We need a driverless pallet stacker for the integrators who build automated storage and packing lines. They fit it into their own installations and connect it to their fleet software, about 120 a year. It carries 1,500 kg with the load centre 600 mm from the fork heel, and lifts it to 3,000 mm within 30 s. The pallets are 1,000 x 1,200, open at the bottom and entered from the 1,000 side. Their two openings span 710 to 800 mm overall, and the lowered forks have to be under 100 mm.

It runs in heated halls, on floors with 2% slopes and joints that step up to 8 mm. Doors are 2.4 m high, the gates for empty trucks 1.0 m wide, and turning bays take 2.4 m of truck, forks included. Some floors are mezzanines, so keep it under 1,300 kg with its battery. Below conveyor decks the forks must reach 1,300 mm before the truck gets any taller. Speed is at least 1.3 m/s empty and 0.9 laden. A shift is eight hours with eight full-height lifts an hour, each with 100 m laden and 100 m empty. In the gaps it can dock at the customers' chargers: 24 V, 60 A, two sprung contacts one above the other, 80 mm apart and centred 153 mm above the floor. It navigates by laser off reflectors hung between 1.3 and 1.8 m. It has to meet ISO 3691-4, and a person standing beside it must be able to read its state and enter a job.

We're a steel fabrication and machining shop. This volume won't carry hardened moulds or dies. On site, the battery has to come out without a crane.

The designer's answer:

**Where 1,500 kg stands**

The load sets the layout. A counterbalanced truck would carry it about 900 mm ahead of its front axle. With the truck's own mass centred 1,000 mm behind that axle, 1,350 kg is needed just to balance, with no margin, and the limit is 1,300. So I put two support legs under the load and let the forks nest over them. The pallets are open at the bottom, so legs and forks enter together.

The load centre is at x = 1,460 from the nose, and the load rollers' pivots are at 1,480. The load therefore stands 20 mm inside its own support, and no ballast is needed. One steered drive wheel sits at x = 175 on the centreline, with a sprung caster on each side to steady the nose.

The narrowest pallet opening spans 710, so the forks are 690 overall. Each is 160 wide outside and 120 inside, over a leg of 100. The leg's top is at 80, the underside of the fork top at 84 and its upper face at 90. That leaves only 55 mm of height for the leg, so it is solid S355 bar, 100 x 55.

Each leg's rollers carry 7.2 kN from the load and about 1.6 kN from the truck. The toe of the mast's foot plate is 670 mm back, and the stress there is 8.8 kN x 670 / (100 x 55² / 6) = 117 MPa. A weld toe sits at that place, so the foot plate runs out along the leg in curved horns whose welds are ground.

Each leg ends in two 80 mm rollers on a rocker, 104 apart. The rocker tips 6.3°, and an 8 mm step asks for 4.4°.

**3,000 mm through a 2.4 m door**

A single mast would stand over 3 m. Two stages fit the door, but if both move together the truck grows as soon as the forks rise. So the carriage first runs 1,420 mm up the inner mast, and then the inner mast rises 1,540. With the forks starting at 90, that makes 3,050.

The last 50 mm are for the sag, as a rise of 1,490 would reach 3,000 only unladen. The load's 14.7 kN x 800 mm bends the rails of both stages by an estimated 0.016 rad in all, which lowers the load's centre by 13 mm. Play in the rollers adds about 6, forks and carriage plate 4, legs and tyres 4, and the chains 3. That makes 30.

A centre cylinder does the first part. It lifts a crosshead with two sheaves, and leaf chains double its 710 mm stroke. Two side plungers do the second. I want no sequence valve, so the areas decide the order. I allow 155 kg for carriage and forks and 153 kg for the inner mast.

- Centre, bore 63: 2 x 16.2 kN / 3,117 mm² = 10.4 MPa.
- Side, two 30 mm plungers: 17.7 kN / 1,414 mm² = 12.5 MPa.

The centre cylinder moves first, laden or empty. The relief valve stands at 15 MPa. With cold-oil losses the second stage needs an estimated 13.3, so 13% is left.

A plunger is a tube, 30 outside and 14 inside, and about 1,600 long between its guided ends. It buckles at π² x 206,000 x 37,900 / 1,600² = 30 kN, against 10.6 kN at relief pressure. The far one's hollow also carries oil to the moving centre cylinder, so no hose has to follow the mast.

The carriage rollers are 405 apart, and the load acts 755 mm from the chains. Each roller takes 14.7 kN x 755 / 405 / 2 = 13.7 kN, before the carriage's own weight. The inner mast's rollers are 385 apart at full height, which makes 14.7 kN x 800 / 385 / 2 = 15.3 kN. The rails are rolled mast channel. Because of the rolling tolerance I give every roller that runs inside a channel at least 1 mm of play, and the rails are gauged and straightened after welding.

A fork is two 20 mm S355 plates on edge with a 6 mm top between them, so no weld crosses the heel. Half the load gives 7.36 kN x 600 / (2 x 20 x 70² / 6) = 135 MPa. The R25 corner raises that to an estimated 200 MPa, still to be tested with strain gauges.

**One wheel to drive, steer and stop**

Laden on a 2% slope, with 2% rolling drag, the truck needs 2,600 x 9.81 x 0.04 = 1.0 kN, or 117 Nm at the 115 mm wheel radius. A 1.5 kW motor through 24:1 gives 160 Nm. It runs at 3,000 rpm empty, which is 1.5 m/s, and at 2,000 rpm laden, which is 1.0 m/s.

Turning the 75 mm tyre on the spot takes about 0.6 x 7.7 kN x 26.5 mm = 122 Nm, if the casters carry nothing. The steering servo gives 190 Nm through a 40:1 planetary head and an 18:84 gear pair.

The drive unit hangs in a crossed-roller slewing ring under a 25 mm plate. Welding would warp that seat, so the plate is screwed to three pads. The ring's recess and the servo's pilot are cut in one set-up, which fixes the gear centres at 153.

**Body, battery and leads**

The battery, 24 V and 200 Ah, stands across the truck on the roots of the legs. After the side door, pull plug and one clamp it slides out onto a trolley.

At 120 a year nearly everything structural is laser-cut or sawn plate and bar, welded together. Round parts are turned. The hood has curves in two directions, which folding can't make, so it is vacuum-formed from ABS over a simple tool. That asks for draft and generous radii. The small top cover is sintered PA12. Wheels, gearbox, motors, pump pack, chains, mast rollers, sensors and controllers are bought.

The controls sit on a bare 8 mm aluminium plate under the hood. The motor's cables hang in a loose bow over the steering axis. One cable feeds the carriage from a spring reel: 4.0 m are out at full height, and the reel holds 5.

Two safety scanners cover the nose. None looks past the forks, so the safety controller holds the truck to 0.3 m/s whenever it runs forks first, has its forks above 350 mm or steers beyond 30°.

**Putting it together**

The frame and outer mast are welded and painted first. Running gear and gearbox go in from below, the traction motor and steering servo from above. The side cylinders stand in next, and the inner mast is lowered onto them with carriage and centre cylinder already inside. Pump, controls, sensors and deck follow, then battery, door and hood. In service four screws and one plug free the hood, and a rocker drops out when its pin is drawn.

**Against the brief**

- 1,500 kg at 600 mm: the legs' 117 MPa and the forks' 200 stay under S355's yield of 335. Fatigue of the welds, and the mast rollers' ratings against 13.7 and 15.3 kN plus the carriage's share, have still to be worked out; fork heels, mast rails and welds to be tested.
- 3,000 mm: met, with 3,050 unladen and 3,050 - 30 = 3,020 estimated at the load's centre; the sag is to be tested. At full height 3,035 mm of the height encoder's wire are out, so it has 4 m. Time: 2,960 mm at 127 mm/s is 23 s, met.
- Pallets: met, but with only 10 mm a side in the narrowest, so docking has to be accurate. EUR pallets don't fit.
- Lowered forks: 90 mm, met.
- Size: 2,112 long, 886 wide over the stop buttons and 2,125 high over the oil fitting, against 2,400, 1,000 and 2,400, all met.
- Mass: about 1,100 kg estimated; to be weighed.
- Forks at 1,300 before the truck grows: 1,510, met.
- Speeds: 1.5 and 1.0 m/s nose first, met. Forks first it is 0.3 m/s, missed, as there is no rear scanner. Even that slowly the forks can hit someone unseen, so before release safety scanners must watch the fork end as well, laden and empty, and only then can the limit there rise to the speeds above. They can look out only beneath a raised carriage and pallet, so their place, their fields and their view with the forks at 350 mm have still to be worked out; forks first with them lowered, the 0.3 m/s stays and people must be kept away; whether the integrators can fence such runs and accept that speed is an open question to them. The model doesn't have these scanners.
- Slopes: drive torque met. Raised, the joint centre of mass is about 2.5 m up and 180 mm inside the tipping line, which is 4°; a 2% slope is 1.1°. To be tested.
- Floor steps: rocker travel met; crossing them laden to be tested. Starting laden against an 8 mm step is missed: the two leading rollers need about 2 x 4.4 kN x 24 / 32 = 6.6 kN, and the drive's peak of 420 Nm gives 3.7. Before release I must work out the run-up it needs, or ask for ramps at the joints.
- Shift: a job takes about 50 Wh and the electronics 120 W, so eight hours need 4.2 kWh. Four fifths of the battery is 3.8. About a quarter of an hour of docking closes the gap; to be tested.
- Charger: bars 80 apart, centred at 153, met, but the station's contacts have to reach 70 mm in over the bumper. If the customers' chargers can't, the bars must come forward; their reach isn't known yet.
- Navigation: the scanner's head lies between 1,482 and 1,548, met. The mast hides about 120° behind it.
- Screen: centred at 1,156 and facing the nose, with buttons below; met for someone standing there. At the truck's sides only the lamps show, so the stand must turn unless the buyer is content with the nose.
- Fleet software: a WLAN radio and an Ethernet controller are fitted; the protocol has to be agreed with the integrators.
- ISO 3691-4: missed until scanners watch the fork end; two-channel stops, bumper and the nose's scanners are provided; conformity to be tested.
- Battery without a crane: met, with a trolley for its 195 kg.
- No hardened moulds or dies: met.

design.py (build123d, millimetres) builds the pieces and their assembly, and ends with product, the parts list, where each made piece names the folder of its shop programs. Its other words: bodies: what moves as one, the first standing still; joins: how the copies of a body hold; joints: a tree, each at 0 in the pose drawn; stops: copies that meet at the end of a range; couples: gears, screws, belts and cables; rolls: how it runs on the floor; springs: their two ends; cables: drawn only; order: each copy with the way it comes from, and how far; show: about six seconds of the product at work; along: threaded on before the wire is fixed; carries: the load of its use; yearly: how many are made in a year; spec: the ratings, loads, sizes and flows of such a product; drives: what moves each axis; tools: tool points with their payload; unit: two parts of one bought reducer or screw. Part 1 of 6:

FILE: design.py
"""Driverless pallet stacker: 1500 kg to 3000 mm on a two-stage mast with full free lift. x runs from the nose to the fork tips."""

import functools
import math

from build123d import *


SIDES = (-1, 1)  # door side, far side
X, Y, Z = Vector(1, 0, 0), Vector(0, 1, 0), Vector(0, 0, 1)
CLEAR = {3: 3.4, 4: 4.5, 5: 5.5, 6: 6.6, 8: 9, 10: 11, 12: 13.5, 16: 17.5}  # screw clearance holes, ISO 273
PITCH = {3: 0.5, 4: 0.7, 5: 0.8, 6: 1, 8: 1.25, 10: 1.5, 12: 1.75, 16: 2}
PANEL_HOLE, PANEL_KEY = 22.5, (3.2, 24.1)  # for 22 mm buttons, with the notch against turning, IEC 60947-5-1
PANEL_SEAT = (50, 4)  # a counterbore inside thins the side walls to what such a button clamps (1 to 6)
PORT, PORT_PITCH, PORT_DEPTH, PORT_FACE, OIL_WAY = 16, 1.5, 22, (27, 4.5), 8  # hydraulic ports M16 x 1.5, ISO 9974

# Body
HALF, SEAM, REAR, WALL = 410, 242, 500, 8
INSIDE = HALF - WALL
BASE_Z, BASE_T, SKIRT_TOP, SIDE_TOP, TOP = 40, 15, 238, 872, 895
FLOOR = BASE_Z + BASE_T
NOSE_FLAT, NOSE_BOW, BOW_R, CORNER_R, SIDE_DRAFT = 170, 8, 700, 100, 3
FLANGE, FLANGE_R = ((REAR, 412), (270, 426), (-52, 426), (-88, 130)), (1000, 125, 900)
BUMPER_T, BUMPER_Z = 14, (27, 51)
BUMPER_RAIL, BUMPER_SCREW_Z = (8, 15), 33  # thickness and height of the bar behind the safety edge
NOTCH_TOP, NOTCH_FRONT, NOTCH_REAR = 122, (64, 77), (280, 255)  # caster window: degrees round the corner and x, each below and above
PARTITION_X, PARTITION_T, BULKHEAD_T = 324, 10, 12
BAY_X, BULKHEAD_X = PARTITION_X + PARTITION_T, REAR - BULKHEAD_T
SHOULDER, CABLE_NOTCH, DOOR_WAY = (325, 785), (285, 866), (-380, 620, 660)  # cable ways over the partition and past its edge
WEB_Y, WEB_T, WEB_X = 190, 10, 60
TAB, TAB_Z = (44, 50, 6), (300, 760)
DECK_T, DECK_GAP, DECK_SCREW_Y = 4, 1, 305
DOOR_X, DOOR_Z, DOOR_T, DOOR_GAP = (304, BULKHEAD_X), (76, 795), 6, 1.5  # the battery slides out through it
HINGE, HINGE_Z, HINGE_HOLES = (25, 46, 4), (282, 481, 570), (16, 13)
GRILLE, GRILLE_PITCH, GRILLE_HOLE = (400, 553), 13, 7
CATCH_Y, CATCH_Z = -388, (787, 817)
SPEAKER, SPEAKER_HOLES = (100, 40, 4), 116  # width, depth and ears
SIDE_STOP, PENDANT = (338, 826), (400, 640)
PLUG_WELDS = [(PARTITION_X + PARTITION_T / 2, z) for z in (520, 750)]  # the far wall is screwed down by these holes for milling; they are welded shut on the partition
HOSE_WAY, HOSE_OUT, LOOM_OUT, WAY_D = (372, 630), (372, 320), (0, 830), 40  # through partition and bulkhead
PLATE_WAY, PLATE_WAY_D, BUMPER_WAY, BUMPER_LEAD_Y = (105, 245), 50, (45, -225), -40  # cable ways through the drive plate, base plate and bumper rail

# Hood
HOOD_WALL, HOOD_LEAN, BEVEL_Z, BEVEL_X, TOP_DRAFT, EDGE_R, HOOD_GAP, FLANK = 4.4, 28, 822, 78, 3, 16, 1, 50
BROW, BROW_RISE = ((195, 690), (258, BEVEL_Z), (205, 915)), 6  # half width and height of each corner
CONSOLE, CONSOLE_RISE, CONSOLE_KNEE = ((146, 690), (146, 775), (84, 915)), 24, 786
SHIELD, SHIELD_DEPTH = ((74, 432), (123, 662)), 6
KNEE_R, FIELD_R, BLEND = 30, 26, 14
CONSOLE_STOP = (72, 60)  # y, and the distance up the console's slope
BUTTONS, KEY_SWITCH = [(y, up) for up in (79, 48) for y in (10, -40, -90)], (-40, 17)
LID, LID_X, LID_WALL, LID_SCREW_Y = (96, 410, 20), 188, 3, 150

# Screen stand
STAND_X, STAND_HALF, STAND_TOP, POST, POST_WALL, POST_R = 280, 290, 1340, 45, 4, 5
POST_Y, POST_FOOT_T, POST_CAP_T, POST_SCREW, POST_WAY = STAND_HALF - POST / 2, 8, 3, 13, 20
PANEL_Z, PANEL_T, SCREEN, SCREEN_Z = 963, 2, (410, 234), 1156
MONITOR, VESA, CLINCH_HOLE = (450, 280), 100, 5.4
BACK_X, BACK_SCREW_Z = STAND_X + POST, (1000, 1160)
BOX, BOX_Z, BOX_T, BOX_SCREW_Y = (564, 136, 51.5), 1258, 1.5, (-237, 237)
COMPUTER, COMPUTER_Y, RADIO, RADIO_Y = (160, 100, 42), 150, (100, 70, 30), -150
AERIAL, AERIAL_OUT = (12, 20, 100), 18  # stud, foot and height, and its distance from the screen's back
LAMP, LAMP_Z, LAMP_SCREW, LAMP_FLUTE, FRAME_SCREW_Z = (42, 82, 22), 1228, 28, (3, 1.5), 1315

# Scanners and charging contact
SCANNER_ANGLE, SCANNER_OUT, SCANNER_Z, SCANNER, SCANNER_EARS = 32, 18, 110, (60, 42, 45), (72, 22, 52)
SCANNER_BRACKET, SCANNER_WAY_Z, SCANNER_EAR_T = (96, 66, 4), 128, 4
LIDAR_X, LIDAR_Z, LIDAR, LIDAR_HOLES = 450, 1440, (106, 42, 66, 66), 76
LIDAR_BRACKET, LIDAR_SCREW, LIDAR_WAY = (395, 58, 4, 100), (28, 1360), 545
CHARGER, CHARGER_R, CHARGER_Z, CHARGER_HOLES = (224, 166, 30), 8, 153, (198, 140)
BAR, BAR_R, BAR_SUNK, BAR_PITCH = (170, 35, 10), 7, 8, 80
BUSH, BUSH_WAY, LUG_T, SLEEVE = (16, 22, 12), 30, 3, (9, 14, 1.5)

# Steered drive wheel
DRIVE_X, WHEEL_D, WHEEL_W, WHEEL_PCD, DRIVE_WELL, PINION_WELL = 175, 230, 75, 82, 296, 66
AXLE_Z, HELICAL, BEVEL, COUNTER_Y = WHEEL_D / 2, 4, 6, 72
GEAR_Z, GEAR_W, GEAR_HUB, GEAR_BORE, MODULE, RING_TEETH, PINION_TEETH, BACKLASH = 290, 20, 3, 90, 3, 84, 18, 0.15
PINION_Y, PINION_W, SHAFT_D, KEY = -MODULE * (RING_TEETH + PINION_TEETH) / 2, 24, 20, (6, 22)
PINION_Z = GEAR_Z + (GEAR_W - PINION_W) / 2
SLEW, SLEW_INNER_PCD, SLEW_OUTER_PCD, SLEW_SEAT, PILOT_H = (115, 240, 28), 139, 217, 160, 6
SLEW_Z = GEAR_Z + GEAR_W + GEAR_HUB
SEAT_Z, PLATE_T, PLATE_HOLE, SLEW_RECESS, TOOLING_HOLES = SLEW_Z + SLEW[2], 25, 196, (SLEW[1] + 0.05, 5), (190, 290)
PLATE_Z = SEAT_Z - SLEW_RECESS[1]
PLATE_TOP, PLATE_FRONT, PLATE_GAP = PLATE_Z + PLATE_T, ((30, 200), (110, 370), (SEAM, 390)), 2
DRIVE_PAD, DRIVE_PAD_X, DRIVE_PAD_Y, DRIVE_PAD_HOLES = (56, 30, 40), 100, 88, 28  # one on each web and one on the partition
ADAPTER_D, ADAPTER_H, ADAPTER_BORE, ADAPTER_SUNK, MOTOR_PILOT, MOTOR_PCD = 190, 30, 15, 9, 110, 172
MOTOR_Z, MOTOR_D, MOTOR_H, MOTOR_FLANGE = SEAT_Z + ADAPTER_H, 150, 200, 12
BRAKE_D, BRAKE_H, BRAKE_PCD, ENCODER_D, ENCODER_H, ENCODER_PCD = 130, 45, 112, 58, 30, 72
BRAKE_Z = MOTOR_Z + MOTOR_H
ENCODER_Z = BRAKE_Z + BRAKE_H
SERVO_FLANGE, SERVO_HOLES, SERVO_PILOT, SERVO_RATIO, REDUCER_H, SERVO_H = 90, 74, 50, 40, 90, 130
FLAG, SWITCH, SWITCH_HOLES, SWITCH_AT = (28, 134, 4), (30, 12, 20), 20, (117, -18)  # the flag trips a switch at 92 degrees
STOP_POST, STOP_AT = (24, 27), (120, -45)  # and meets a post at 99

# Casters
CASTER, CASTER_D, CASTER_W, CASTER_TRAIL, CASTER_H, CASTER_WELL = (190, 300), 125, 50, 30, 175, 198
CASTER_PLATE, CASTER_HOLES, CASTER_TRAVEL, SHIM_T, SHELF_T, SHELF_X = (135, 110, 10), (105, 80), 12, 3, 12, 118

# Legs, and the forks that nest over them
FORK, FORK_SPAN = (1150, 160, 70), 690
LEG_Y, LEG, LEG_Z, LEG_END, LEG_TIP = (FORK_SPAN - FORK[1]) // 2, (100, 55), 25, 1380, 1595  # solid bar
LEG_TOP, CHEEK_T, LEG_NOSE_T, LEG_NOSE_H = LEG_Z + LEG[1], 10, 15, 40
CHEEK_LAP, CHEEK_TAIL, REBATE = 100, 25, 115  # each cheek laps the leg in a rebate, and tapers there to leave room for a fillet all round
ROLLER_X, ROLLER_SPREAD, ROLLER_D, ROLLER_W, PIVOT_Z, PIN_D, PIVOT_BUSH = 1480, 52, 80, 60, 54, 20, 23
ROCKER_T, ROCKER_R, ROCKER_GAP, ROCKER_STOP, STOP_PIN = 8, 19, 1, (40, 13.5), (8, 16)  # it tips far enough for a 10 mm step
ROCKER_Y = ROLLER_W / 2 + ROCKER_GAP + ROCKER_T / 2
GUSSET, GUSSET_T = (275, 150, 2), 15  # it runs out flat, and its toe is ground into the leg
BEARINGS = {"6204": (20, 28.6, 47, 14), "6305": (25, 36.6, 62, 17)}  # bore, inner ring, outside, width

# Mast
MAST_X, MAST_HALF, MAST_TOP = 660, 215, 2100
FOOT_ROLLER, CARRIAGE_ROLLER = (113, 36, 40), (77.7, 27, 40)  # combined bearings: diameter, width and hub
HUB_END, HUB_SHOULDER, HUB_COVER = 8, 5, 6  # the hub stands out behind its plate for the weld
OUTER, INNER, RAIL_GAP = (138, 55, 12), (109, 45, 15), 3  # rolled channels, depth x flange x wall
TRACK_PLAY = 1  # every roller has this much at least, as the channels are rolled to +-0.5; they are gauged and straightened after welding
HEAD_Y = MAST_HALF - OUTER[2]
MAST_FRONT, INNER_FRONT, INNER_HALF = MAST_X - OUTER[0] / 2, MAST_X - INNER[0] / 2, HEAD_Y - RAIL_GAP
INNER_TIP, INNER_WEB = INNER_HALF - INNER[1], INNER_HALF - INNER[2]
HEAVY, CAP_Z, HEAD_Z, SILL_END = 20, MAST_TOP - 20, 1994, 740
HORN, HORN_ANGLE, HORN_R, HORN_TOE = 70, 25, 150, 3  # the sill runs out along each leg, and the weld is ground to its radius
SILL_TOP = LEG_Z + HEAVY
STAY_T, STAY_TOP, STAY_HOLES = 15, 860, (117, 330, 520, 710)
TIE_T, MID_TIE, STIFFENER, STIFFENER_Y = 12, (1335, 1385), (20, 40), 187  # a bar on each front flange keeps the rail from twisting under the foot roller
YOKE_T, YOKE_DEPTH, YOKE_KNEE, YOKE_HALF, YOKE_END, YOKE_R = 30, 65, 190, 297, (765, 236), 40
HEAD_END, HEAD_ROLLER, HEAD_ROLLER_Z = 775, (62, 40, 42), 2030  # a mast roller: diameter, width, inner ring
HEAD_PIN, HEAD_COLLAR, HEAD_CLIP, HEAD_BEVEL = 35, 3, (33, 1.6, 3), 7  # its pin: groove to DIN 471 and the land beyond it, and the bevel for its weld
HEAD_ROLLER_X = MAST_X + INNER[0] / 2 + HEAD_ROLLER[0] / 2 + 0.1
THRUST_X, THRUST_PAD, THRUST_SEAT = 622, (32, 9), (32.5, 7)
PAD, PAD_Y, PAD_HOLES = (52, 36, 20), 180, (12, 18)
CAP_LEDGE, CARRIAGE_STOP, CARRIAGE_STOP_Y, CARRIAGE_STOP_HOLES, OVERTRAVEL = 8, (60, 96, 12), 181, (34, 218), 8
INNER_Z, FOOT_LEDGE, FOOT_ROLLER_Z, FOOT_LUG, FOOT_LUG_Y, RIB = 185, 8, 105, (80, 98), 150, (12, 97)
BEAM_Z, BEAM_T, BEAM_X, BEAM_HALF, BEAM_WEB, NUT_NOTCH = 780, 25, (MAST_FRONT + 4, 623, 678, 718), (55, 116), 150, (44, 70)
CHAIN_Y, CHAIN_R, CHAIN_D, PIPE, PIPE_FOOT = 92, 45, 12, (630, 56), (612, 112)
PIPE_D, HOSE_D, PIPE_BENDS = 12, 17, ((606, 228), (606, 110))  # pipe 12 x 1.5 and hose DN 10; the pipe crosses the cap ahead of the rollers' track
MAST_LIFT, FREE_LIFT, RAISED = 1540, 1420, 1370  # 50 of the mast's lift is for the sag under load; the forks stand RAISED above their lowest place
MAST_SWITCH_Y, SILL_SWITCH_X = 110, MAST_X - (FOOT_LUG[0] - RIB[0]) / 2
HEIGHT_SWITCH, HEIGHT_SWITCH_L, SWITCH_TAB, SWITCH_TAB_Y = (756, 440), 80, (45, 40, 6), 200  # it sees the far roller bracket until the forks stand at 350
REEL, REEL_AT, REEL_FOOT, REEL_HOLES, REEL_OUT = (160, 56), (REAR + 90, 358, 175), (210, 6), 186, (70, 70)  # spring reel of the cable to the forks
GLAND_THREAD, TRUNK_D, CABLE_ARM, CABLE_ARM_Z = 16, 6, (30, 10), 440  # the cable's grip on the carriage
TRUNK_X = REEL_AT[0] + REEL_OUT[0]

# Cylinders: rod, barrel bore, barrel, head, gland thread and pitch, gland pilot, seal groove, wiper groove, gland flange
CENTRE = dict(rod=40, bore=63, barrel=73, head=84, thread=72, pitch=2, pilot=66, seal=48, wiper=48, flange=15)
SIDE = dict(rod=30, bore=37, barrel=45, head=52, thread=42, pitch=1.5, pilot=39, seal=35, wiper=36, flange=12)
FOOT_H, FOOT_SPIGOT, FOOT_THREAD, PORT_H, HEAD_H, SOCKET, GLAND_H = 35, 6, 24, 17, 80, 10, 45
THREAD_H, RELIEF, SEAL_Z, SEAL_W, ORING_Z, ORING_W, ORING_DEPTH = 22, 4, -16, 6, -39, 4, 2.4
WIPER_W, WIPER_H, WIPER_LAND, WIPER_HOLD = 4, 7, 1.5, 1  # the groove opens outward past a low rim, so that the wiper's lip stands out of the gland
CENTRE_TOP, SIDE_TOP_Z, SIDE_Y, SIDE_Z, SIDE_SPIGOT = 1245, 2050, 250, LEG_TOP + HEAVY, (20, 14)
LUG_W, GUIDE_T, GUIDE_Z = 68, 12, 1972
PISTON_H, PISTON_GROOVE, GUIDE_RING, COLLAR_H, COLLAR_STUD, PLUNGER_WALL = 70, (53, 8), (60, -48, 15), 30, 20, 8
BONDED_SEAL, PISTON_HOLE, SEAL_RECESS = (16.7, 24, 1.5), 16.5, (24.2, 1)  # under the piston screw
LEAD_IN, WELD_BEVEL = (3, 5.6), 3.5  # a 15 degree cone on each end that a seal passes, off the diameter and along
PLUNGER_HEAD_H, PLUNGER_THREAD, PLUNGER_SPIGOT, PLUNGER_CLIP = 15, 32, (24, 25), (22.9, 1.3, 0.3)  # the spigot passes the cap; groove to DIN 471, and its play
BLEED, BLEED_FACE = 5, (10, 0.6)  # just under the piston's lowest place
BORE_PLAY, LIP = 0.8, 0.15  # in the cylinder tubes, and the share by which a seal is pressed
CROSSHEAD_Z = CENTRE_TOP + CENTRE["flange"] + RAISED / 2
ROD_SOCKET, ROD_SCREW_Z, WIPER_RELIEF, SHEAVE_AXLE_D, SHEAVE_UP = 30, 13, (50, 3), 40, 55
KEEPER, KEEPER_GAP, KEEPER_HOLES = (36, 6), 3, 44  # close over both chains, so that a slack one stays in its groove
CROSSHEAD, CROSSHEAD_COLLAR = (70, SHEAVE_UP + CHAIN_R + CHAIN_D // 2 + KEEPER_GAP), (88, 22, 32)
PISTON_Z = CENTRE_TOP - GLAND_H - (FREE_LIFT - RAISED) / 2  # its top
PLUNGER_Z = SIDE_TOP_Z - GLAND_H - MAST_LIFT
PLUNGER_L = CAP_Z - PLUNGER_HEAD_H - PLUNGER_Z
BLEED_Z = PISTON_Z - RAISED / 2 - PISTON_H - BLEED
SHEAVE_D, SHEAVE_Y = 96, (CHAIN_Y - 22, CHAIN_Y + 22)

# Carriage and forks, at their lowest place
FORK_TOP, FORK_T, FORK_SIDE_T, HEEL, HEEL_R = 90, 6, 20, (45, 250), 25
CARRIAGE_X, CARRIAGE_T, CARRIAGE_HALF, CARRIAGE_Z = 785, 30, 425, (FORK_TOP - FORK[2], 265, 465)  # the plate's foot swings toward the mast under load, and still clears the head rollers
CARRIAGE_FACE, FORK_INSIDE = CARRIAGE_X + CARRIAGE_T, FORK[1] - 2 * FORK_SIDE_T
BACKREST_BAR, BACKREST_SPINE, BACKREST_R = 32, 170, (15, 40)
BRACKET_T, BRACKET_Y, BRACKET_X, ROLLER_Z = 15, INNER_TIP - 3, MAST_X - 33, (225, 630)
CHAIN_LUG, CHAIN_LUG_Z = (MAST_X + 28, 64, 25), 250
SLACK_SWITCH, SLACK_SWITCH_Z, SLACK_WAY = (30, 56, 36), 430, 12  # its sprung plunger bears on the chain above the anchor
FORK_X = CARRIAGE_FACE + HEEL[0]
FORK_TIP, NOSE_L, NOSE_H, NOSE_TAPER, FORK_RAMP = FORK_X + FORK[0], 120, 34, 12, 1620
FORK_WINDOW = (190, 84)  # over the load rollers, which rise into it on a step
FLAP, FLAP_T, FLAP_TILT, FLAP_PIN, FLAP_TONGUES = (FORK_INSIDE - 2, 25, 103, 14, 11), 2, 14, (8, 30), (40, 90)  # width; top, bottom, face and ears from the pivot
FLAP_SUNK = 3  # pressed home it lies this far behind the heel, which stops the pallet
FLAP_PIVOT = (FORK_X - FLAP_SUNK - FLAP[3], 205)
SPRING, SPRING_Z, SPRING_SEAT, SPRING_STUD = (16, 1.4, 74), 150, 10, (6, 8)
PALLET_SWITCH, PALLET_SWITCH_HOLES, PALLET_SWITCH_AT = (26, 40, 18), 16, (LEG_Y - 30, 127)  # the flap's lower tongue slides under its end
FORK_WAY, JUNCTION_Z, JUNCTION = (FORK_X + 70, 55), 190, (120, 50, 22)
WIRE_ENCODER, WIRE_HOLES, WIRE_OUT, WIRE_Z = (CARRIAGE_X - 38, 276), (-38, 22), (26, 80), 240

# Battery, pump and controls
BATTERY, BATTERY_FLOOR_T, CLAMP, CLAMP_SCREW_Y, CLAMP_SCREW_Z = (146, 650, 680), 6, (46, 70, 15, 20), 350, (-55, -5)  # a clamp: width, drop, thickness, reach
BATTERY_X, BATTERY_TOP = (BAY_X + BULKHEAD_X) / 2, LEG_TOP + BATTERY[2]
BATTERY_PLUG, BATTERY_PLUG_Z, POLE_PITCH = (70, 34, 90), 620, 36
PUMP, MANIFOLD, PUMP_HOLES, TANK, PUMP_MOTOR = (245, 268, 600), (120, 60), (142, 36), ((-108, 76), (-85, 115), 232), (125, 190)
PANEL_Y, PANEL_H, PANEL_PLATE_T, PANEL_SCREW, UNIT_FOOT = (-350, 180), (395, 860), 8, 10, 5
PANEL_X = PARTITION_X - PANEL_PLATE_T
UNITS = {  # centre y and z; width, height and depth
    "Traction inverter": (-265, 505, 146, 178, 70), "Steering driver": (-135, 470, 80, 120, 35), "DC converter": (-20, 470, 100, 110, 35),
    "Pump controller": (105, 480, 110, 140, 50), "Fuse block": (-280, 660, 110, 70, 35), "Safety relay": (-150, 640, 70, 100, 55),
    "Main contactor": (-314, 770, 64, 100, 60), "Second contactor": (-244, 770, 64, 100, 60), "Charge contactor": (-174, 770, 60, 90, 55),
    "Vehicle controller": (-50, 795, 170, 110, 45), "Hood plug": (95, 790, 90, 80, 40)}
BOARD, BOARD_AT, BOARD_HOLES, SPACER_H = (160, 100, 1.6), (60, 650), (150, 90), 10
BOARD_PLUGS = {"Supply": (55, 38), "Buttons": (0, 38), "Lamps": (-50, 38), "Switches": (0, -38), "Speaker": (55, -38)}


def sin(angle):
    return math.sin(math.radians(angle))


def cos(angle):
    return math.cos(math.radians(angle))


def tan(angle):
    return math.tan(math.radians(angle))


def grid(width, height, at=(0, 0)):
    return [(at[0] + a * width / 2, at[1] + b * height / 2) for a in SIDES for b in SIDES]


def circle_of(pcd, count, start=0, at=(0, 0)):
    return [(at[0] + pcd / 2 * cos(start + k * 360 / count), at[1] + pcd / 2 * sin(start + k * 360 / count)) for k in range(count)]


def both_sides(half, axis=1):
    """A line of points and its mirror image, in order."""
    return list(half) + [tuple(-v if k == axis else v for k, v in enumerate(p)) for p in reversed(half)]


def shifted(points, d, closed=False):
    """The corners of a line or outline after each side has moved d to its left."""
    points = [Vector(p) for p in points]
    left = [Z.cross((b - a).normalized()) for a, b in zip(points, points[1:] + points[:1] * closed)]
    pairs = zip(left[-1:] + left, left) if closed else zip(left[:1] + left, left + left[-1:])
    return [tuple(p + (m + n) * (d / (1 + m.dot(n))))[:2] for p, (m, n) in zip(points, pairs)]


def facing(point, way, across=None):
    """The place at point whose z axis points that way."""
    return Plane(point, x_dir=across, z_dir=way).location


# Sketch and solid features, each of which works in the builder that is open


def rounded_wire(points):
    """A closed outline through (u, v) or (u, v, corner radius)."""
    corners, edges, ends = [Vector(p[:2]) for p in points], [], []
    for k, (p, here) in enumerate(zip(points, corners)):
        back, on = (corners[k - 1] - here).normalized(), (corners[(k + 1) % len(corners)] - here).normalized()
        radius, half = sum(p[2:]), back.get_angle(on) / 2
        ends.append((here + back * (radius / tan(half)), here + on * (radius / tan(half))))
        if radius:
            edges.append(Edge.make_three_point_arc(ends[-1][0], here + (back + on).normalized() * (radius / sin(half) - radius), ends[-1][1]))
    edges += [Edge.make_line(a[1], b[0]) for a, b in zip(ends, ends[1:] + ends[:1]) if (a[1] - b[0]).length > 1e-6]
    return Wire(edges)


def outline(points, mode=Mode.ADD):
    add(Face(rounded_wire(points)), mode=mode)


def rect(u0, u1, v0, v1, r=0, mode=Mode.ADD):
    outline([(u0, v0, r), (u1, v0, r), (u1, v1, r), (u0, v1, r)], mode)


def holes(d, points):
    with Locations(*points):
        Circle(d / 2, mode=Mode.SUBTRACT)


def folded(points, t, radii):
    """The section of a strip of thickness t that lies left of the line through points, with those inner radii."""
    radii = radii if isinstance(radii, (list, tuple)) else [radii] * (len(points) - 2)
    v = [Vector(p) for p in points]
    inward = [(b - a).cross(c - b).Z > 0 for a, b, c in zip(v, v[1:], v[2:])]
    near = [0] + [r + t * turn for r, turn in zip(radii, inward)] + [0]
    far = [0] + [r + t * (not turn) for r, turn in zip(radii, inward)] + [0]
    outline([(*p, r) for p, r in zip(points, near)] + [(*p, r) for p, r in zip(shifted(points, t), far)][::-1])


def block(x, y, z, r=0, mode=Mode.ADD):
    """A box between those limits, its upright edges rounded by r."""
    face = Face(rounded_wire([(x[0], y[0], r), (x[1], y[0], r), (x[1], y[1], r), (x[0], y[1], r)]))
    add(Solid.extrude(face, Z * (z[1] - z[0])).moved(Pos(0, 0, z[0])), mode=mode)


def about(size, centre=0):
    return centre - size / 2, centre + size / 2


def boss(d, start, way, length, mode=Mode.ADD):
    add(Solid.make_cylinder(d / 2, length, Plane(start, z_dir=way)), mode=mode)


def bore(d, start, way, depth):
    boss(d, start, way, depth, Mode.SUBTRACT)


def drill(d, start, way, depth, core=None):
    """A blind hole that ends in the drill's point; core is the drill under a thread."""
    bore(d, start, way, depth)
    r = (core or d) / 2
    add(Solid.make_cone(r, 0, r / tan(59), Plane(Vector(start) + way * depth, z_dir=way)), mode=Mode.SUBTRACT)


def tapped(d, start, way, depth):
    drill(d, start, way, depth, d - PITCH[d])


def chamfered(section):
    """A turned section (diameter, z) or (diameter, z, chamfer) as plain (radius, z) corners."""
    corners, out = [Vector(p[0] / 2, p[1]) for p in section], []
    for k, (p, here) in enumerate(zip(section, corners)):
        near = (corners[k - 1], corners[(k + 1) % len(corners)])
        out += [here + (n - here).normalized() * p[2] for n in near] if len(p) > 2 else [here]
    return [(round(p.X, 4), round(p.Y, 4)) for p in out]


def half_section(section):
    with BuildSketch(Plane.XZ) as sketch:
        Polygon(*chamfered(section), align=None)
    return sketch.sketch


def ring_section(bore_d, outside, z0, z1, edge=0.0):
    broken = (edge,) * bool(edge)
    return [(bore_d, z0, *broken * bool(bore_d)), (outside, z0, *broken), (outside, z1, *broken), (bore_d, z1, *broken * bool(bore_d))]


def groove(d, floor, z0, z1):
    return [(d, z0), (floor, z0), (floor, z1), (d, z1)]


def hexagon(flats, z0, z1, mode=Mode.ADD):
    face = Face(rounded_wire(circle_of(flats / cos(30), 6)))
    add(Solid.extrude(face, Z * (z1 - z0)).moved(Pos(0, 0, z0)), mode=mode)


def gear_face(teeth):
    """An involute spur gear of 20 degrees, with a tooth on +x."""
    pitch = MODULE * teeth / 2
    base, tip, root = pitch * cos(20), pitch + MODULE, pitch - 1.25 * MODULE
    involute = lambda r: math.degrees(math.sqrt((r / base) ** 2 - 1) - math.acos(base / r))
    half = lambda r: 90 / teeth - math.degrees(BACKLASH / 2 / pitch) + involute(pitch) - involute(max(r, base))
    low, edges = max(root, base), []
    for k in range(teeth):
        at = lambda r, side, turn=k * 360 / teeth: Vector(r, 0).rotate(Axis.Z, turn + side * half(r))
        for side in SIDES:
            edges.append(Edge.make_three_point_arc(*(at(r, side) for r in (low, (low + tip) / 2, tip))))
            if low > root:
                edges.append(Edge.make_line(at(root, side), at(low, side)))
        edges += [Edge.make_line(at(tip, -1), at(tip, 1)), Edge.make_line(at(root, 1), at(root, -1, (k + 1) * 360 / teeth))]
    return Face(Wire(edges))


# Body


def nose_line(back=0, end=SEAM):
    """The plan of skirt and hood, from the far side round the nose to the door side."""
    x = (back + (HALF - SEAM * tan(SIDE_DRAFT) - NOSE_FLAT) * tan(NOSE_BOW)) / (1 - tan(SIDE_DRAFT) * tan(NOSE_BOW))
    return both_sides([(end, side_at(end)), (x, side_at(x)), (back, NOSE_FLAT)])


def side_at(x, inset=0):
    return HALF + (x - SEAM) * tan(SIDE_DRAFT) - inset / cos(SIDE_DRAFT)


NOSE_RADII = (CORNER_R, BOW_R, BOW_R, CORNER_R)
CORNER = shifted(nose_line(), CORNER_R)[1]  # the centre of the far corner


def corner_point(side, angle, radius, z=0):
    return Vector(CORNER[0] - radius * cos(angle), side * (CORNER[1] + radius * sin(angle)), z)


def corner_way(side):
    return Vector(-cos(SCANNER_ANGLE), side * sin(SCANNER_ANGLE), 0)


def make_base_plate():
    edge = LEG_Y + LEG[0] / 2
    with BuildPart() as plate:
        with BuildSketch():
            outline(both_sides([(BAY_X, edge), (REAR, edge), FLANGE[0], *((*p, r) for p, r in zip(FLANGE[1:], FLANGE_R))]))
            holes(DRIVE_WELL, [(DRIVE_X, 0)])
            rect(*about(PINION_WELL, DRIVE_X), PINION_Y - PINION_WELL / 2, 0, 25, Mode.SUBTRACT)  # the steering pinion and its screw go in from below
            holes(CASTER_WELL, [(CASTER[0], s * CASTER[1]) for s in SIDES])
            holes(POST_WAY, [(BUMPER_WAY[0] - 3, BUMPER_WAY[1] + 3)])
        extrude(amount=BASE_T)
    return plate.part


def on_flange(k, share):
    """A screw's place on the k-th straight of the base plate's edge, with z pointing inward."""
    line = [Vector(p) for p in both_sides(FLANGE)]
    along = line[k + 1] - line[k]
    return Plane(line[k] + along * share + Z * BUMPER_SCREW_Z, x_dir=along, z_dir=Z.cross(along))


BUMPER_SCREWS = [on_flange(k, share) for k, share in ((0, 0.8), (1, 0.5), (2, 0.6), (3, 0.5), (4, 0.4), (5, 0.5), (6, 0.2))]


def make_bumper_rail():
    t, height = BUMPER_RAIL
    with BuildPart() as rail:
        with BuildSketch(Plane.XY.offset(BASE_Z)):
            folded(both_sides(FLANGE), t, [r - t for r in FLANGE_R + FLANGE_R[::-1]])
        extrude(amount=-height)
        for at in BUMPER_SCREWS:
            bore(CLEAR[4], at.origin, at.z_dir, t)
        bore(6, (FLANGE[3][0], BUMPER_LEAD_Y, BUMPER_SCREW_Z), X, t)
    return rail.part


def make_skirt():
    with BuildPart() as skirt:
        with BuildSketch(Plane.XY.offset(FLOOR)):
            folded(nose_line(end=SEAM - 0.5), WALL, [r - WALL for r in NOSE_RADII])
        extrude(amount=SKIRT_TOP - FLOOR)
        for s in SIDES:
            sections = [Wire.make_polygon([corner_point(s, angle, CORNER_R / 2, z), corner_point(s, angle, 1.5 * CORNER_R, z), (REAR, s * REAR, z), (REAR, s * CORNER[1], z)])
                        for angle, z in zip(NOTCH_FRONT, (FLOOR, NOTCH_TOP))]
            add(Solid.make_loft(sections, ruled=True), mode=Mode.SUBTRACT)
            bore(12, corner_point(s, SCANNER_ANGLE, CORNER_R + 1, SCANNER_WAY_Z), -corner_way(s), 2 * WALL)  # scanner cable
            bore(BUSH_WAY, (0, 0, CHARGER_Z + s * BAR_PITCH / 2), X, WALL)
        for y, z in grid(*CHARGER_HOLES, (0, CHARGER_Z)):
            bore(6, (0, y, z), X, WALL)
    return skirt.part


def hinge_screws(way):
    return [(DOOR_X[0] + way * HINGE_HOLES[0], z + s * HINGE_HOLES[1]) for z in HINGE_Z for s in SIDES]


def make_side_wall(door, seated=True):
    buttons, inward = ([SIDE_STOP], Y) if door else ([SIDE_STOP, PENDANT], -Y)
    with BuildPart() as wall:
        with BuildSketch(Plane.XZ):
            outline([(SEAM, NOTCH_TOP), (NOTCH_REAR[1], NOTCH_TOP, 6), (NOTCH_REAR[0], FLOOR), (REAR, FLOOR), (REAR, SIDE_TOP), (SEAM, SIDE_TOP)])
            holes(PANEL_HOLE, buttons)
            for x, z in buttons:
                rect(*about(PANEL_KEY[0], x), z, z + PANEL_KEY[1] - PANEL_HOLE / 2, mode=Mode.SUBTRACT)
            if door:
                rect(*DOOR_X, *DOOR_Z, 4, Mode.SUBTRACT)
                holes(5, hinge_screws(-1))
            else:
                holes(WALL, PLUG_WELDS)
        extrude(amount=WALL / 2, both=True)
        if seated:
            for x, z in buttons:
                bore(PANEL_SEAT[0], Vector(x, 0, z) + inward * WALL / 2, -inward, PANEL_SEAT[1])
    return wall.part


SPEAKER_SCREWS = [(GRILLE[0], z) for z in about(SPEAKER_HOLES, GRILLE[1])]


def make_door():
    with BuildPart() as door:
        with BuildSketch(Plane.XZ):
            rect(DOOR_X[0] + DOOR_GAP, DOOR_X[1] - DOOR_GAP, DOOR_Z[0] + DOOR_GAP, DOOR_Z[1] - DOOR_GAP, 3)
            holes(5, hinge_screws(1))
            holes(4, SPEAKER_SCREWS)
            holes(GRILLE_HOLE, [(GRILLE[0] + i * GRILLE_PITCH, GRILLE[1] + j * GRILLE_PITCH) for i in range(-3, 4) for j in range(-3, 4) if abs(i) + abs(j) <= 3])
        extrude(amount=DOOR_T / 2, both=True)
    return door.part


PANEL_SCREWS = [(y - s * 3 * PANEL_SCREW, z - t * PANEL_SCREW) for s, y in zip(SIDES, PANEL_Y) for t, z in zip(SIDES, PANEL_H)]
PUMP_SCREWS = grid(*PUMP_HOLES, (PUMP[1], PUMP[2] + MANIFOLD[1] / 2))
DECK_SCREWS = [(x, y) for x in (PARTITION_X + PARTITION_T / 2, BULKHEAD_X + BULKHEAD_T / 2) for y in about(2 * DECK_SCREW_Y)]
CLAMP_SCREWS = [(s * CLAMP_SCREW_Y, BATTERY_TOP + z) for s in SIDES for z in CLAMP_SCREW_Z]
REEL_SCREWS = [(REEL_AT[1], z) for z in about(REEL_HOLES, REEL_AT[2])]


def make_partition():
    with BuildPart() as wall:
        with BuildSketch(Plane.YZ):
            outline(both_sides([(INSIDE, FLOOR), (INSIDE, SHOULDER[1]), (*SHOULDER, 5), (SHOULDER[0], TOP - DECK_T)], 0))
            rect(*about(2 * CABLE_NOTCH[0]), CABLE_NOTCH[1], TOP + 10, 5, Mode.SUBTRACT)
            rect(-HALF - 10, *DOOR_WAY, 10, Mode.SUBTRACT)
            holes(WAY_D, [HOSE_WAY])
            holes(6, PANEL_SCREWS)
            holes(8, PUMP_SCREWS)
        extrude(amount=PARTITION_T)
        for _, y in DECK_SCREWS[:2]:
            tapped(5, (PARTITION_T / 2, y, TOP - DECK_T), -Z, 14)
    return wall.part


def make_bulkhead():
    inner, outer = about(LEG[0], LEG_Y)
    with BuildPart() as wall:
        with BuildSketch(Plane.YZ):
            outline(both_sides([(inner, LEG_Z), (inner, LEG_TOP), (outer, LEG_TOP), (outer, FLOOR), (INSIDE, FLOOR), (INSIDE, TOP - DECK_T, 3)], 0))
            holes(WAY_D, [HOSE_OUT, LOOM_OUT])
            holes(CLEAR[12], CLAMP_SCREWS)  # oversize, to set the clamps down on the battery
            holes(6, REEL_SCREWS)
            holes(CLEAR[4], [(CATCH_Y, z) for z in CATCH_Z])
        extrude(amount=BULKHEAD_T)
        for _, y in DECK_SCREWS[2:]:
            tapped(5, (BULKHEAD_T / 2, y, TOP - DECK_T), -Z, 14)
    return wall.part


def make_battery_floor():  # level with the legs, so that the battery slides out over them
    with BuildPart() as floor:
        with BuildSketch():
            rect(BAY_X, BULKHEAD_X, *about(2 * LEG_Y - LEG[0]))
        extrude(amount=BATTERY_FLOOR_T)
    return floor.part


def make_drive_web():  # unpierced, to screen the steering gears from the caster's window
    with BuildPart() as web:
        with BuildSketch(Plane.XZ):
            rect(WEB_X, PARTITION_X, FLOOR, PLATE_Z - PLATE_GAP)
        extrude(amount=WEB_T / 2, both=True)
    return web.part


def make_caster_shelf():
    with BuildPart() as shelf:
        with BuildSketch():
            outline([(SHELF_X, WEB_Y + WEB_T), (PARTITION_X, WEB_Y + WEB_T), (PARTITION_X, INSIDE), (SEAM + 1, INSIDE), (SHELF_X, side_at(SHELF_X, WALL))])
            holes(10, grid(*CASTER_HOLES, CASTER))
        extrude(amount=SHELF_T / 2, both=True)
    return shelf.part


def make_caster_shim():
    with BuildPart() as shim:
        with BuildSketch():
            RectangleRounded(*CASTER_PLATE[:2], 10)
            holes(CLEAR[10], grid(*CASTER_HOLES))
        extrude(amount=SHIM_T)
    return shim.part


SLEW_SCREWS = circle_of(SLEW_OUTER_PCD, 8, 22.5, (DRIVE_X, 0))
SERVO_SCREWS = grid(SERVO_HOLES, SERVO_HOLES, (DRIVE_X, PINION_Y))
LIMIT_SWITCHES, STOP_POSTS = ([(DRIVE_X + s * x, y) for s in SIDES] for x, y in (SWITCH_AT, STOP_AT))
STRAIGHT_SWITCH = (DRIVE_X, SWITCH_AT[0])  # under the flag when the wheel runs straight
DRIVE_PLATE_WAYS = [(PLATE_WAY[0], s * PLATE_WAY[1]) for s in SIDES]
TOOLING_SCREWS = grid(*TOOLING_HOLES, (DRIVE_X, 0))
DRIVE_PADS = [*(Pos(DRIVE_PAD_X, s * (WEB_Y - DRIVE_PAD[1] / 2), PLATE_Z) for s in SIDES), Pos(PARTITION_X - DRIVE_PAD[1] / 2, DRIVE_PAD_Y, PLATE_Z) * Rot(0, 0, 90)]
DRIVE_PLATE_SCREWS = [tuple((at * Pos(x, 0, 0)).position)[:2] for at in DRIVE_PADS for x in about(DRIVE_PAD_HOLES)]


def make_drive_pad():
    length, t, height = DRIVE_PAD
    with BuildPart() as pad:
        block(about(length), about(t), (-height, 0))
        for x in about(DRIVE_PAD_HOLES):
            tapped(12, (x, 0, 0), -Z, 28)
    return pad.part


def make_drive_plate(recessed=True):  # bolted on three pads and never welded, so that the slewing ring's seat stays flat
    with BuildPart() as plate:
        with BuildSketch():
            outline(both_sides([(PARTITION_X - PLATE_GAP, PLATE_FRONT[2][1], 10), *((*p, 40) for p in PLATE_FRONT[::-1])]))
            holes(PLATE_HOLE, [(DRIVE_X, 0)])
            holes(SERVO_PILOT + 0.05, [(DRIVE_X, PINION_Y)])
            holes(CLEAR[8], SLEW_SCREWS)
            holes(CLEAR[12], DRIVE_PLATE_SCREWS)
            holes(12, STOP_POSTS)
            holes(4, [(x + s * SWITCH_HOLES / 2, y) for x, y in (*LIMIT_SWITCHES, STRAIGHT_SWITCH) for s in SIDES])
            holes(PLATE_WAY_D, DRIVE_PLATE_WAYS)
            holes(CLEAR[8], TOOLING_SCREWS)
        extrude(amount=PLATE_T)
        for x, y in SERVO_SCREWS:
            tapped(6, (x, y, PLATE_T), -Z, 18)
        if recessed:  # it centres the slewing ring, and with the servo's pilot sets the gears' distance
            bore(SLEW_RECESS[0], (DRIVE_X, 0, 0), Z, SLEW_RECESS[1])
    return plate.part


def make_steering_stop():
    with BuildPart() as post:
        boss(STOP_POST[0], (0, 0, 0), Z, STOP_POST[1])
        bore(CLEAR[12], (0, 0, 0), Z, STOP_POST[1])
    return post.part


def make_hood_tab():
    with BuildPart() as tab:
        with BuildSketch():
            RectangleRounded(*TAB[:2], 1)
            holes(5, [(0, 0)])
        extrude(amount=-TAB[2])
    return tab.part


def hood_screw(side, z, inset):
    """Where a hood screw crosses the side, that far under its outer face."""
    out = Vector(-sin(SIDE_DRAFT), side * cos(SIDE_DRAFT), 0)
    x = SEAM - TAB[0] / 2 * cos(SIDE_DRAFT) - (HOOD_WALL + TAB[2]) * sin(SIDE_DRAFT)
    return Plane(Vector(x, side * side_at(x), z) - out * inset, x_dir=Z.cross(out), z_dir=out)


POST_SCREWS = [(STAND_X + POST / 2 + k * POST_SCREW, s * POST_Y + k * POST_SCREW) for s in SIDES for k in SIDES]


def make_deck():
    with BuildPart() as deck:
        with BuildSketch(Plane.YZ.offset(SEAM)):
            folded([(HALF, SIDE_TOP + DECK_GAP), (HALF, TOP), (-HALF, TOP), (-HALF, SIDE_TOP + DECK_GAP)], DECK_T, DECK_T)
        extrude(amount=REAR - SEAM)
        with BuildSketch(Plane.XY.offset(TOP)):
            for d, points in ((CLEAR[5], DECK_SCREWS), (CLEAR[6], POST_SCREWS), (POST_WAY, [(STAND_X + POST / 2, s * POST_Y) for s in SIDES])):
                with Locations(*points):
                    Circle(d / 2)
        extrude(amount=-DECK_T, mode=Mode.SUBTRACT)
    return deck.part


ROOF = Plane((SEAM, 0, TOP), x_dir=(cos(TOP_DRAFT), 0, sin(TOP_DRAFT)), z_dir=(-sin(TOP_DRAFT), 0, cos(TOP_DRAFT)))
LEAN = HOOD_LEAN / (BEVEL_Z - SKIRT_TOP)
KNEE = Vector(LEAN * (CONSOLE_KNEE - SKIRT_TOP) - CONSOLE_RISE, 0, CONSOLE_KNEE)
SLOPE = (Vector(BEVEL_X - CONSOLE_RISE, 0, TOP) - KNEE).normalized()
CONSOLE_OUT = SLOPE.cross(Y)
LID_SCREWS = [ROOF.from_local_coords((LID_X - SEAM, s * LID_SCREW_Y, 0)) for s in SIDES]


def on_console(y, up, under=0):
    return KNEE + SLOPE * up + Y * y - CONSOLE_OUT * under


@functools.cache
def hood_mass(inset, forward=0, knee=BEVEL_Z):
    """The plain hood, lofted from the skirt's plan: it leans back, is bevelled above the knee, and runs on past its trimmed edges."""
    below = 60
    top, bend, foot = shifted([(BEVEL_X, TOP), (LEAN * (knee - SKIRT_TOP), knee), (-LEAN * below, SKIRT_TOP - below)], inset)
    arc = rounded_wire([top, (*bend, KNEE_R - inset), foot]).edges().filter_by(GeomType.CIRCLE)[0]
    blend, radii = sorted((arc @ (k / 4) for k in range(5)), key=lambda p: p.Y), [0, *(r - inset for r in NOSE_RADII), 0]

    def plan(p):
        return rounded_wire([(*q, r) for q, r in zip(shifted(nose_line(p.X - inset - forward, SEAM + CORNER_R), inset), radii)]).moved(Pos(0, 0, p.Y))

    with BuildPart() as mass:
        add(Solid.make_loft([plan(blend[-1]), plan(Vector(top) * 1.5 - Vector(bend) / 2)]))
        split(bisect_by=ROOF.offset(-inset), keep=Keep.BOTTOM)
        fillet([e for e in mass.faces().sort_by(Axis.Z)[-1].edges() if e.center().X < SEAM + CORNER_R / 2], EDGE_R - inset)
        add([Solid.make_loft([plan(p) for p in rows]) for rows in (blend, (Vector(foot), blend[0]))])
    return mass.part


def hood_patch(half, inset, way):
    """The sloping flanks of a raised (way 1) or sunk (-1) field on the hood."""
    reach = (-36, 75) if way > 0 else (-36, 4)
    ends = [shifted(both_sides(half, 0), way * (inset / cos(FLANK) - d * tan(FLANK)), True) for d in reach]
    patch = Solid.make_loft([Wire.make_polygon([(HOOD_LEAN + d, y, z) for y, z in end]) for d, end in zip(reach, ends)], ruled=True)
    return patch.fillet(FIELD_R - way * inset, [e for e in patch.edges() if e.bounding_box().size.X > 1])


def blended(body, radius, chosen):
    """The body with its chosen creases rounded."""
    faces = [(face, face.edges()) for face in body.faces()]
    normals = lambda edge: [face.normal_at(edge @ 0.5) for face, edges in faces if edge in edges]
    return body.fillet(radius, [edge for edge in body.edges() if chosen(edge) and Vector.get_angle(*normals(edge)) > 5])


@functools.cache
def hood_form(inset):
    plain = hood_mass(inset).solid()
    with BuildPart() as form:
        sunk = (plain - (hood_patch(SHIELD, inset, -1) - hood_mass(inset, -SHIELD_DEPTH))).solid()
        add(blended(sunk, BLEND - inset, lambda e: e.center().X < HOOD_LEAN + inset and e.center().Z > SKIRT_TOP and plain.shell().distance_to(e @ 0.5) < 0.1))
        for half, rise, knee in ((BROW, BROW_RISE, BEVEL_Z), (CONSOLE, CONSOLE_RISE, CONSOLE_KNEE)):
            add(blended((hood_patch(half, inset, 1) & hood_mass(inset, rise, knee)).solid(), BLEND - inset, lambda e: e.bounding_box().max.X < HOOD_LEAN + 74))
    return form.part


HOOD_HOLES = [*((PANEL_HOLE, on_console(*p), -CONSOLE_OUT) for p in (CONSOLE_STOP, *BUTTONS, KEY_SWITCH)), *((CLEAR[4], p, -ROOF.z_dir) for p in LID_SCREWS),
              *((CLEAR[5] + 1, p.origin, -p.z_dir) for p in (hood_screw(s, z, 0) for s in SIDES for z in TAB_Z))]

def make_hood():
    with BuildPart() as hood:
        add(hood_form(0))
        add(hood_form(HOOD_WALL), mode=Mode.SUBTRACT)
        split(bisect_by=Plane.YZ.offset(SEAM - HOOD_GAP), keep=Keep.BOTTOM)
        split(bisect_by=Plane.XY.offset(SKIRT_TOP + HOOD_GAP), keep=Keep.TOP)
        add([Solid.make_cylinder(d / 2, HOOD_WALL + 2, Plane(at - way, z_dir=way)) for d, at, way in HOOD_HOLES], mode=Mode.SUBTRACT)
    return hood.part


def make_top_cover():
    length, width, height = LID
    with BuildPart() as cover:
        for inset, mode in ((0, Mode.ADD), (LID_WALL, Mode.SUBTRACT)):
            for z, less in ((0, 0), (height - inset, height - inset)):
                with BuildSketch(Plane.XY.offset(z)):
                    RectangleRounded(length - 2 * inset - less, width - 3 * inset - 2.5 * less, 22 - inset)
            loft(mode=mode)
        for s in SIDES:  # screw bosses
            boss(10, (0, s * LID_SCREW_Y, 0), Z, height - 1)
            bore(3.3, (0, s * LID_SCREW_Y, 0), Z, height - 5)
    return cover.part


def make_screen_post():
    with BuildPart() as post:
        with BuildSketch(Plane.XY.offset(TOP + POST_FOOT_T)):
            RectangleRounded(POST, POST, POST_R)
            RectangleRounded(POST - 2 * POST_WALL, POST - 2 * POST_WALL, POST_R - POST_WALL, mode=Mode.SUBTRACT)
        extrude(amount=STAND_TOP - POST_CAP_T - TOP - POST_FOOT_T)
        for z in BACK_SCREW_Z:
            bore(4, (POST / 2, 0, z), -X, POST_WALL)
        bore(4, (-POST / 2, 0, FRAME_SCREW_Z), X, POST_WALL)
        bore(POST_WAY, (POST / 2, 0, BOX_Z + 40), -X, POST_WALL)
        for s in SIDES:  # for the lamp, in both walls so that the posts are alike
            for d, z in ((4, LAMP_Z - LAMP_SCREW), (8, LAMP_Z), (4, LAMP_Z + LAMP_SCREW)):
                bore(d, (0, s * POST / 2, z), -Y * s, POST_WALL)
    return post.part


def make_post_end(foot):
    with BuildPart() as end:
        with BuildSketch():
            RectangleRounded(POST, POST, POST_R)
            if foot:
                holes(6, [(k * POST_SCREW, k * POST_SCREW) for k in SIDES])
                holes(POST_WAY, [(0, 0)])
        extrude(amount=POST_FOOT_T if foot else POST_CAP_T)
    return end.part


def make_screen_panel():
    with BuildPart() as panel:
        with BuildSketch(Plane.XZ):
            folded([(POST, STAND_TOP), (0, STAND_TOP), (0, PANEL_Z), (POST, PANEL_Z)], PANEL_T, PANEL_T)
        extrude(amount=STAND_HALF - POST, both=True)
        with BuildSketch(Plane.YZ):
            rect(*about(SCREEN[0] + 2), *about(SCREEN[1] + 2, SCREEN_Z), 2)
        extrude(amount=PANEL_T, mode=Mode.SUBTRACT)
    return panel.part


def unit_screws(y, z, width, height, depth=0, way=1):
    """A control unit hangs by two opposite corners of its foot; way is -1 where it faces the nose."""
    return [(y + way * s * (width / 2 - 8), z + s * (height / 2 - 6)) for s in SIDES]


BACK_SCREWS = [(s * POST_Y, z) for s in SIDES for z in BACK_SCREW_Z]
HEAD_UNITS = {"Navigation computer": (COMPUTER_Y, BOX_Z, *COMPUTER), "Radio": (RADIO_Y, BOX_Z, *RADIO)}
HEAD_UNIT_SCREWS = [p for unit in HEAD_UNITS.values() for p in unit_screws(*unit)]
CLINCH_NUTS = [(y, BOX_Z) for y in BOX_SCREW_Y] + HEAD_UNIT_SCREWS


def make_screen_back():
    with BuildPart() as back:
        with BuildSketch(Plane.YZ):
            rect(*about(2 * (STAND_HALF - POST_R)), PANEL_Z, STAND_TOP, 3)
            holes(CLEAR[4], BACK_SCREWS + grid(VESA, VESA, (0, SCREEN_Z)))  # VESA 100
            holes(CLINCH_HOLE, CLINCH_NUTS)
            holes(POST_WAY + 4, [(y, BOX_Z + 40) for y in (-POST_Y, POST_Y)] + [(0, BOX_Z)])
        extrude(amount=PANEL_T)
    return back.part


def make_computer_cover():
    width, height, depth = BOX
    r = BOX_T
    with BuildPart() as cover:
        for plane, span, other in ((Plane.XZ, width, height), (Plane.YZ, height, width)):
            with BuildSketch(plane):
                folded([(span / 2, 0), (span / 2, depth), (-span / 2, depth), (-span / 2, 0)], BOX_T, r)
            extrude(amount=other / 2 - BOX_T - r, both=True)
        for y in BOX_SCREW_Y:
            bore(CLEAR[4], (y, 0, depth), -Z, BOX_T)
        bore(AERIAL[0] + 0.5, (RADIO_Y, height / 2, AERIAL_OUT), -Y, BOX_T)
    return cover.part


def make_scanner_bracket():
    width, height, t = SCANNER_BRACKET
    leg = CORNER_R + SCANNER_OUT - math.sqrt(CORNER_R**2 - (width / 2 - t) ** 2)
    with BuildPart() as bracket:
        with BuildSketch(Plane.XZ):
            folded([(width / 2, -leg), (width / 2, 0), (-width / 2, 0), (-width / 2, -leg)], t, t)
        extrude(amount=height / 2, both=True)
        for x, y in grid(SCANNER_EARS[0], SCANNER_EARS[1])[1::2]:
            bore(4, (x, y, 0), -Z, t)
        bore(12, (0, SCANNER_WAY_Z - SCANNER_Z - SCANNER[1], 0), -Z, t)
    return bracket.part


def make_navigation_bracket():
    front, half, t, drop = LIDAR_BRACKET
    back, r = MAST_FRONT - TIE_T, t
    with BuildPart() as bracket:
        with BuildSketch(Plane.YZ.offset(front)):
            folded([(half, -drop), (half, 0), (-half, 0), (-half, -drop)], t, r)
        extrude(amount=back - front - t - r)
        with BuildSketch(Plane.XZ):
            folded([(back, -drop), (back, 0), (front, 0)], t, r)
        extrude(amount=half - t - r, both=True)
        for x, y in grid(LIDAR_HOLES, LIDAR_HOLES, (LIDAR_X, 0)):
            bore(CLEAR[5], (x, y, 0), -Z, t)
        bore(POST_WAY, (LIDAR_WAY, 0, 0), -Z, t)
        for s in SIDES:
            bore(CLEAR[8], (back, s * LIDAR_SCREW[0], LIDAR_SCREW[1] - LIDAR_Z), -X, t)
    return bracket.part


def make_charging_block():
    width, height, t = CHARGER
    with BuildPart() as plate:
        with BuildSketch():
            RectangleRounded(width, height, CHARGER_R)
            holes(SLEEVE[0] + 0.5, grid(*CHARGER_HOLES))
            holes(BUSH[0] + 0.5, [(0, s * BAR_PITCH / 2) for s in SIDES])
        extrude(amount=t)
        with BuildSketch(Plane.XY.offset(t)):
            with GridLocations(0, BAR_PITCH, 1, 2):
                RectangleRounded(BAR[0] + 0.6, BAR[1] + 0.6, BAR_R)
            with Locations(*grid(*CHARGER_HOLES)):
                Circle(SLEEVE[1] / 2 + 0.5)
        extrude(amount=-BAR_SUNK, mode=Mode.SUBTRACT)
    return plate.part


def make_charging_bar():
    with BuildPart() as bar:
        with BuildSketch():
            RectangleRounded(*BAR[:2], BAR_R)
            holes(8, [(0, 0)])
        extrude(amount=BAR[2])
    return bar.part


BUSH_SECTION = [(CLEAR[8], -BUSH[2]), (BUSH[1], -BUSH[2], 0.5), (BUSH[1], 0), (BUSH[0], 0), (BUSH[0], CHARGER[2] - BAR_SUNK, 0.5), (CLEAR[8], CHARGER[2] - BAR_SUNK)]


def make_charging_bush():
    with BuildPart() as bush:
        revolve(half_section(BUSH_SECTION), Axis.Z)
    return bush.part


def make_battery_clamp():  # its finger holds the battery down, and its leg stops it sideways
    width, drop, t, reach = CLAMP
    side = BATTERY[1] / 2 + 1
    with BuildPart() as clamp:
        with BuildSketch(Plane.YZ):
            outline([(side - reach, 0), (side, 0), (side, -drop, 6), (side + width, -drop, 6), (side + width, t, 6), (side - reach, t, 6)])
            holes(8, [(CLAMP_SCREW_Y, z) for z in CLAMP_SCREW_Z])
        extrude(amount=t / 2, both=True)
    return clamp.part


UNIT_SCREWS = [p for unit in UNITS.values() for p in unit_screws(*unit, way=-1)]
BOARD_SCREWS = grid(*BOARD_HOLES, BOARD_AT)


def make_electrical_plate():
    with BuildPart() as plate:
        with BuildSketch(Plane.YZ):
            rect(*PANEL_Y, *PANEL_H, 6)
            holes(CLEAR[6], PANEL_SCREWS)
            holes(5, UNIT_SCREWS)
            holes(3, BOARD_SCREWS)
        extrude(amount=PANEL_PLATE_T)
    return plate.part


def make_io_board():
    with BuildPart() as board:
        with BuildSketch():
            Rectangle(*BOARD[:2])
            holes(3.2, grid(*BOARD_HOLES))
        extrude(amount=BOARD[2])
    return board.part


# Steering


RING_BLANK = [(GEAR_BORE, 0, 1), (MODULE * (RING_TEETH + 2), 0), (MODULE * (RING_TEETH + 2), GEAR_W), (SLEW_SEAT, GEAR_W), (SLEW_SEAT, GEAR_W + GEAR_HUB),
              (SLEW[0] - 0.05, GEAR_W + GEAR_HUB), (SLEW[0] - 0.05, GEAR_W + GEAR_HUB + PILOT_H, 1), (GEAR_BORE, GEAR_W + GEAR_HUB + PILOT_H, 1)]
STACK_SCREWS, MOTOR_SCREWS = circle_of(SLEW_INNER_PCD, 8, 22.5), circle_of(MOTOR_PCD, 4, 45)
PINION_BLANK = ring_section(SHAFT_D, MODULE * (PINION_TEETH + 2), 0, PINION_W)
PINION_BLANK = [(*p, 0.5) if p[0] == SHAFT_D else p for p in PINION_BLANK]
KEYWAY = SHAFT_D / 2 + 2.8  # DIN 6885, 6 x 6
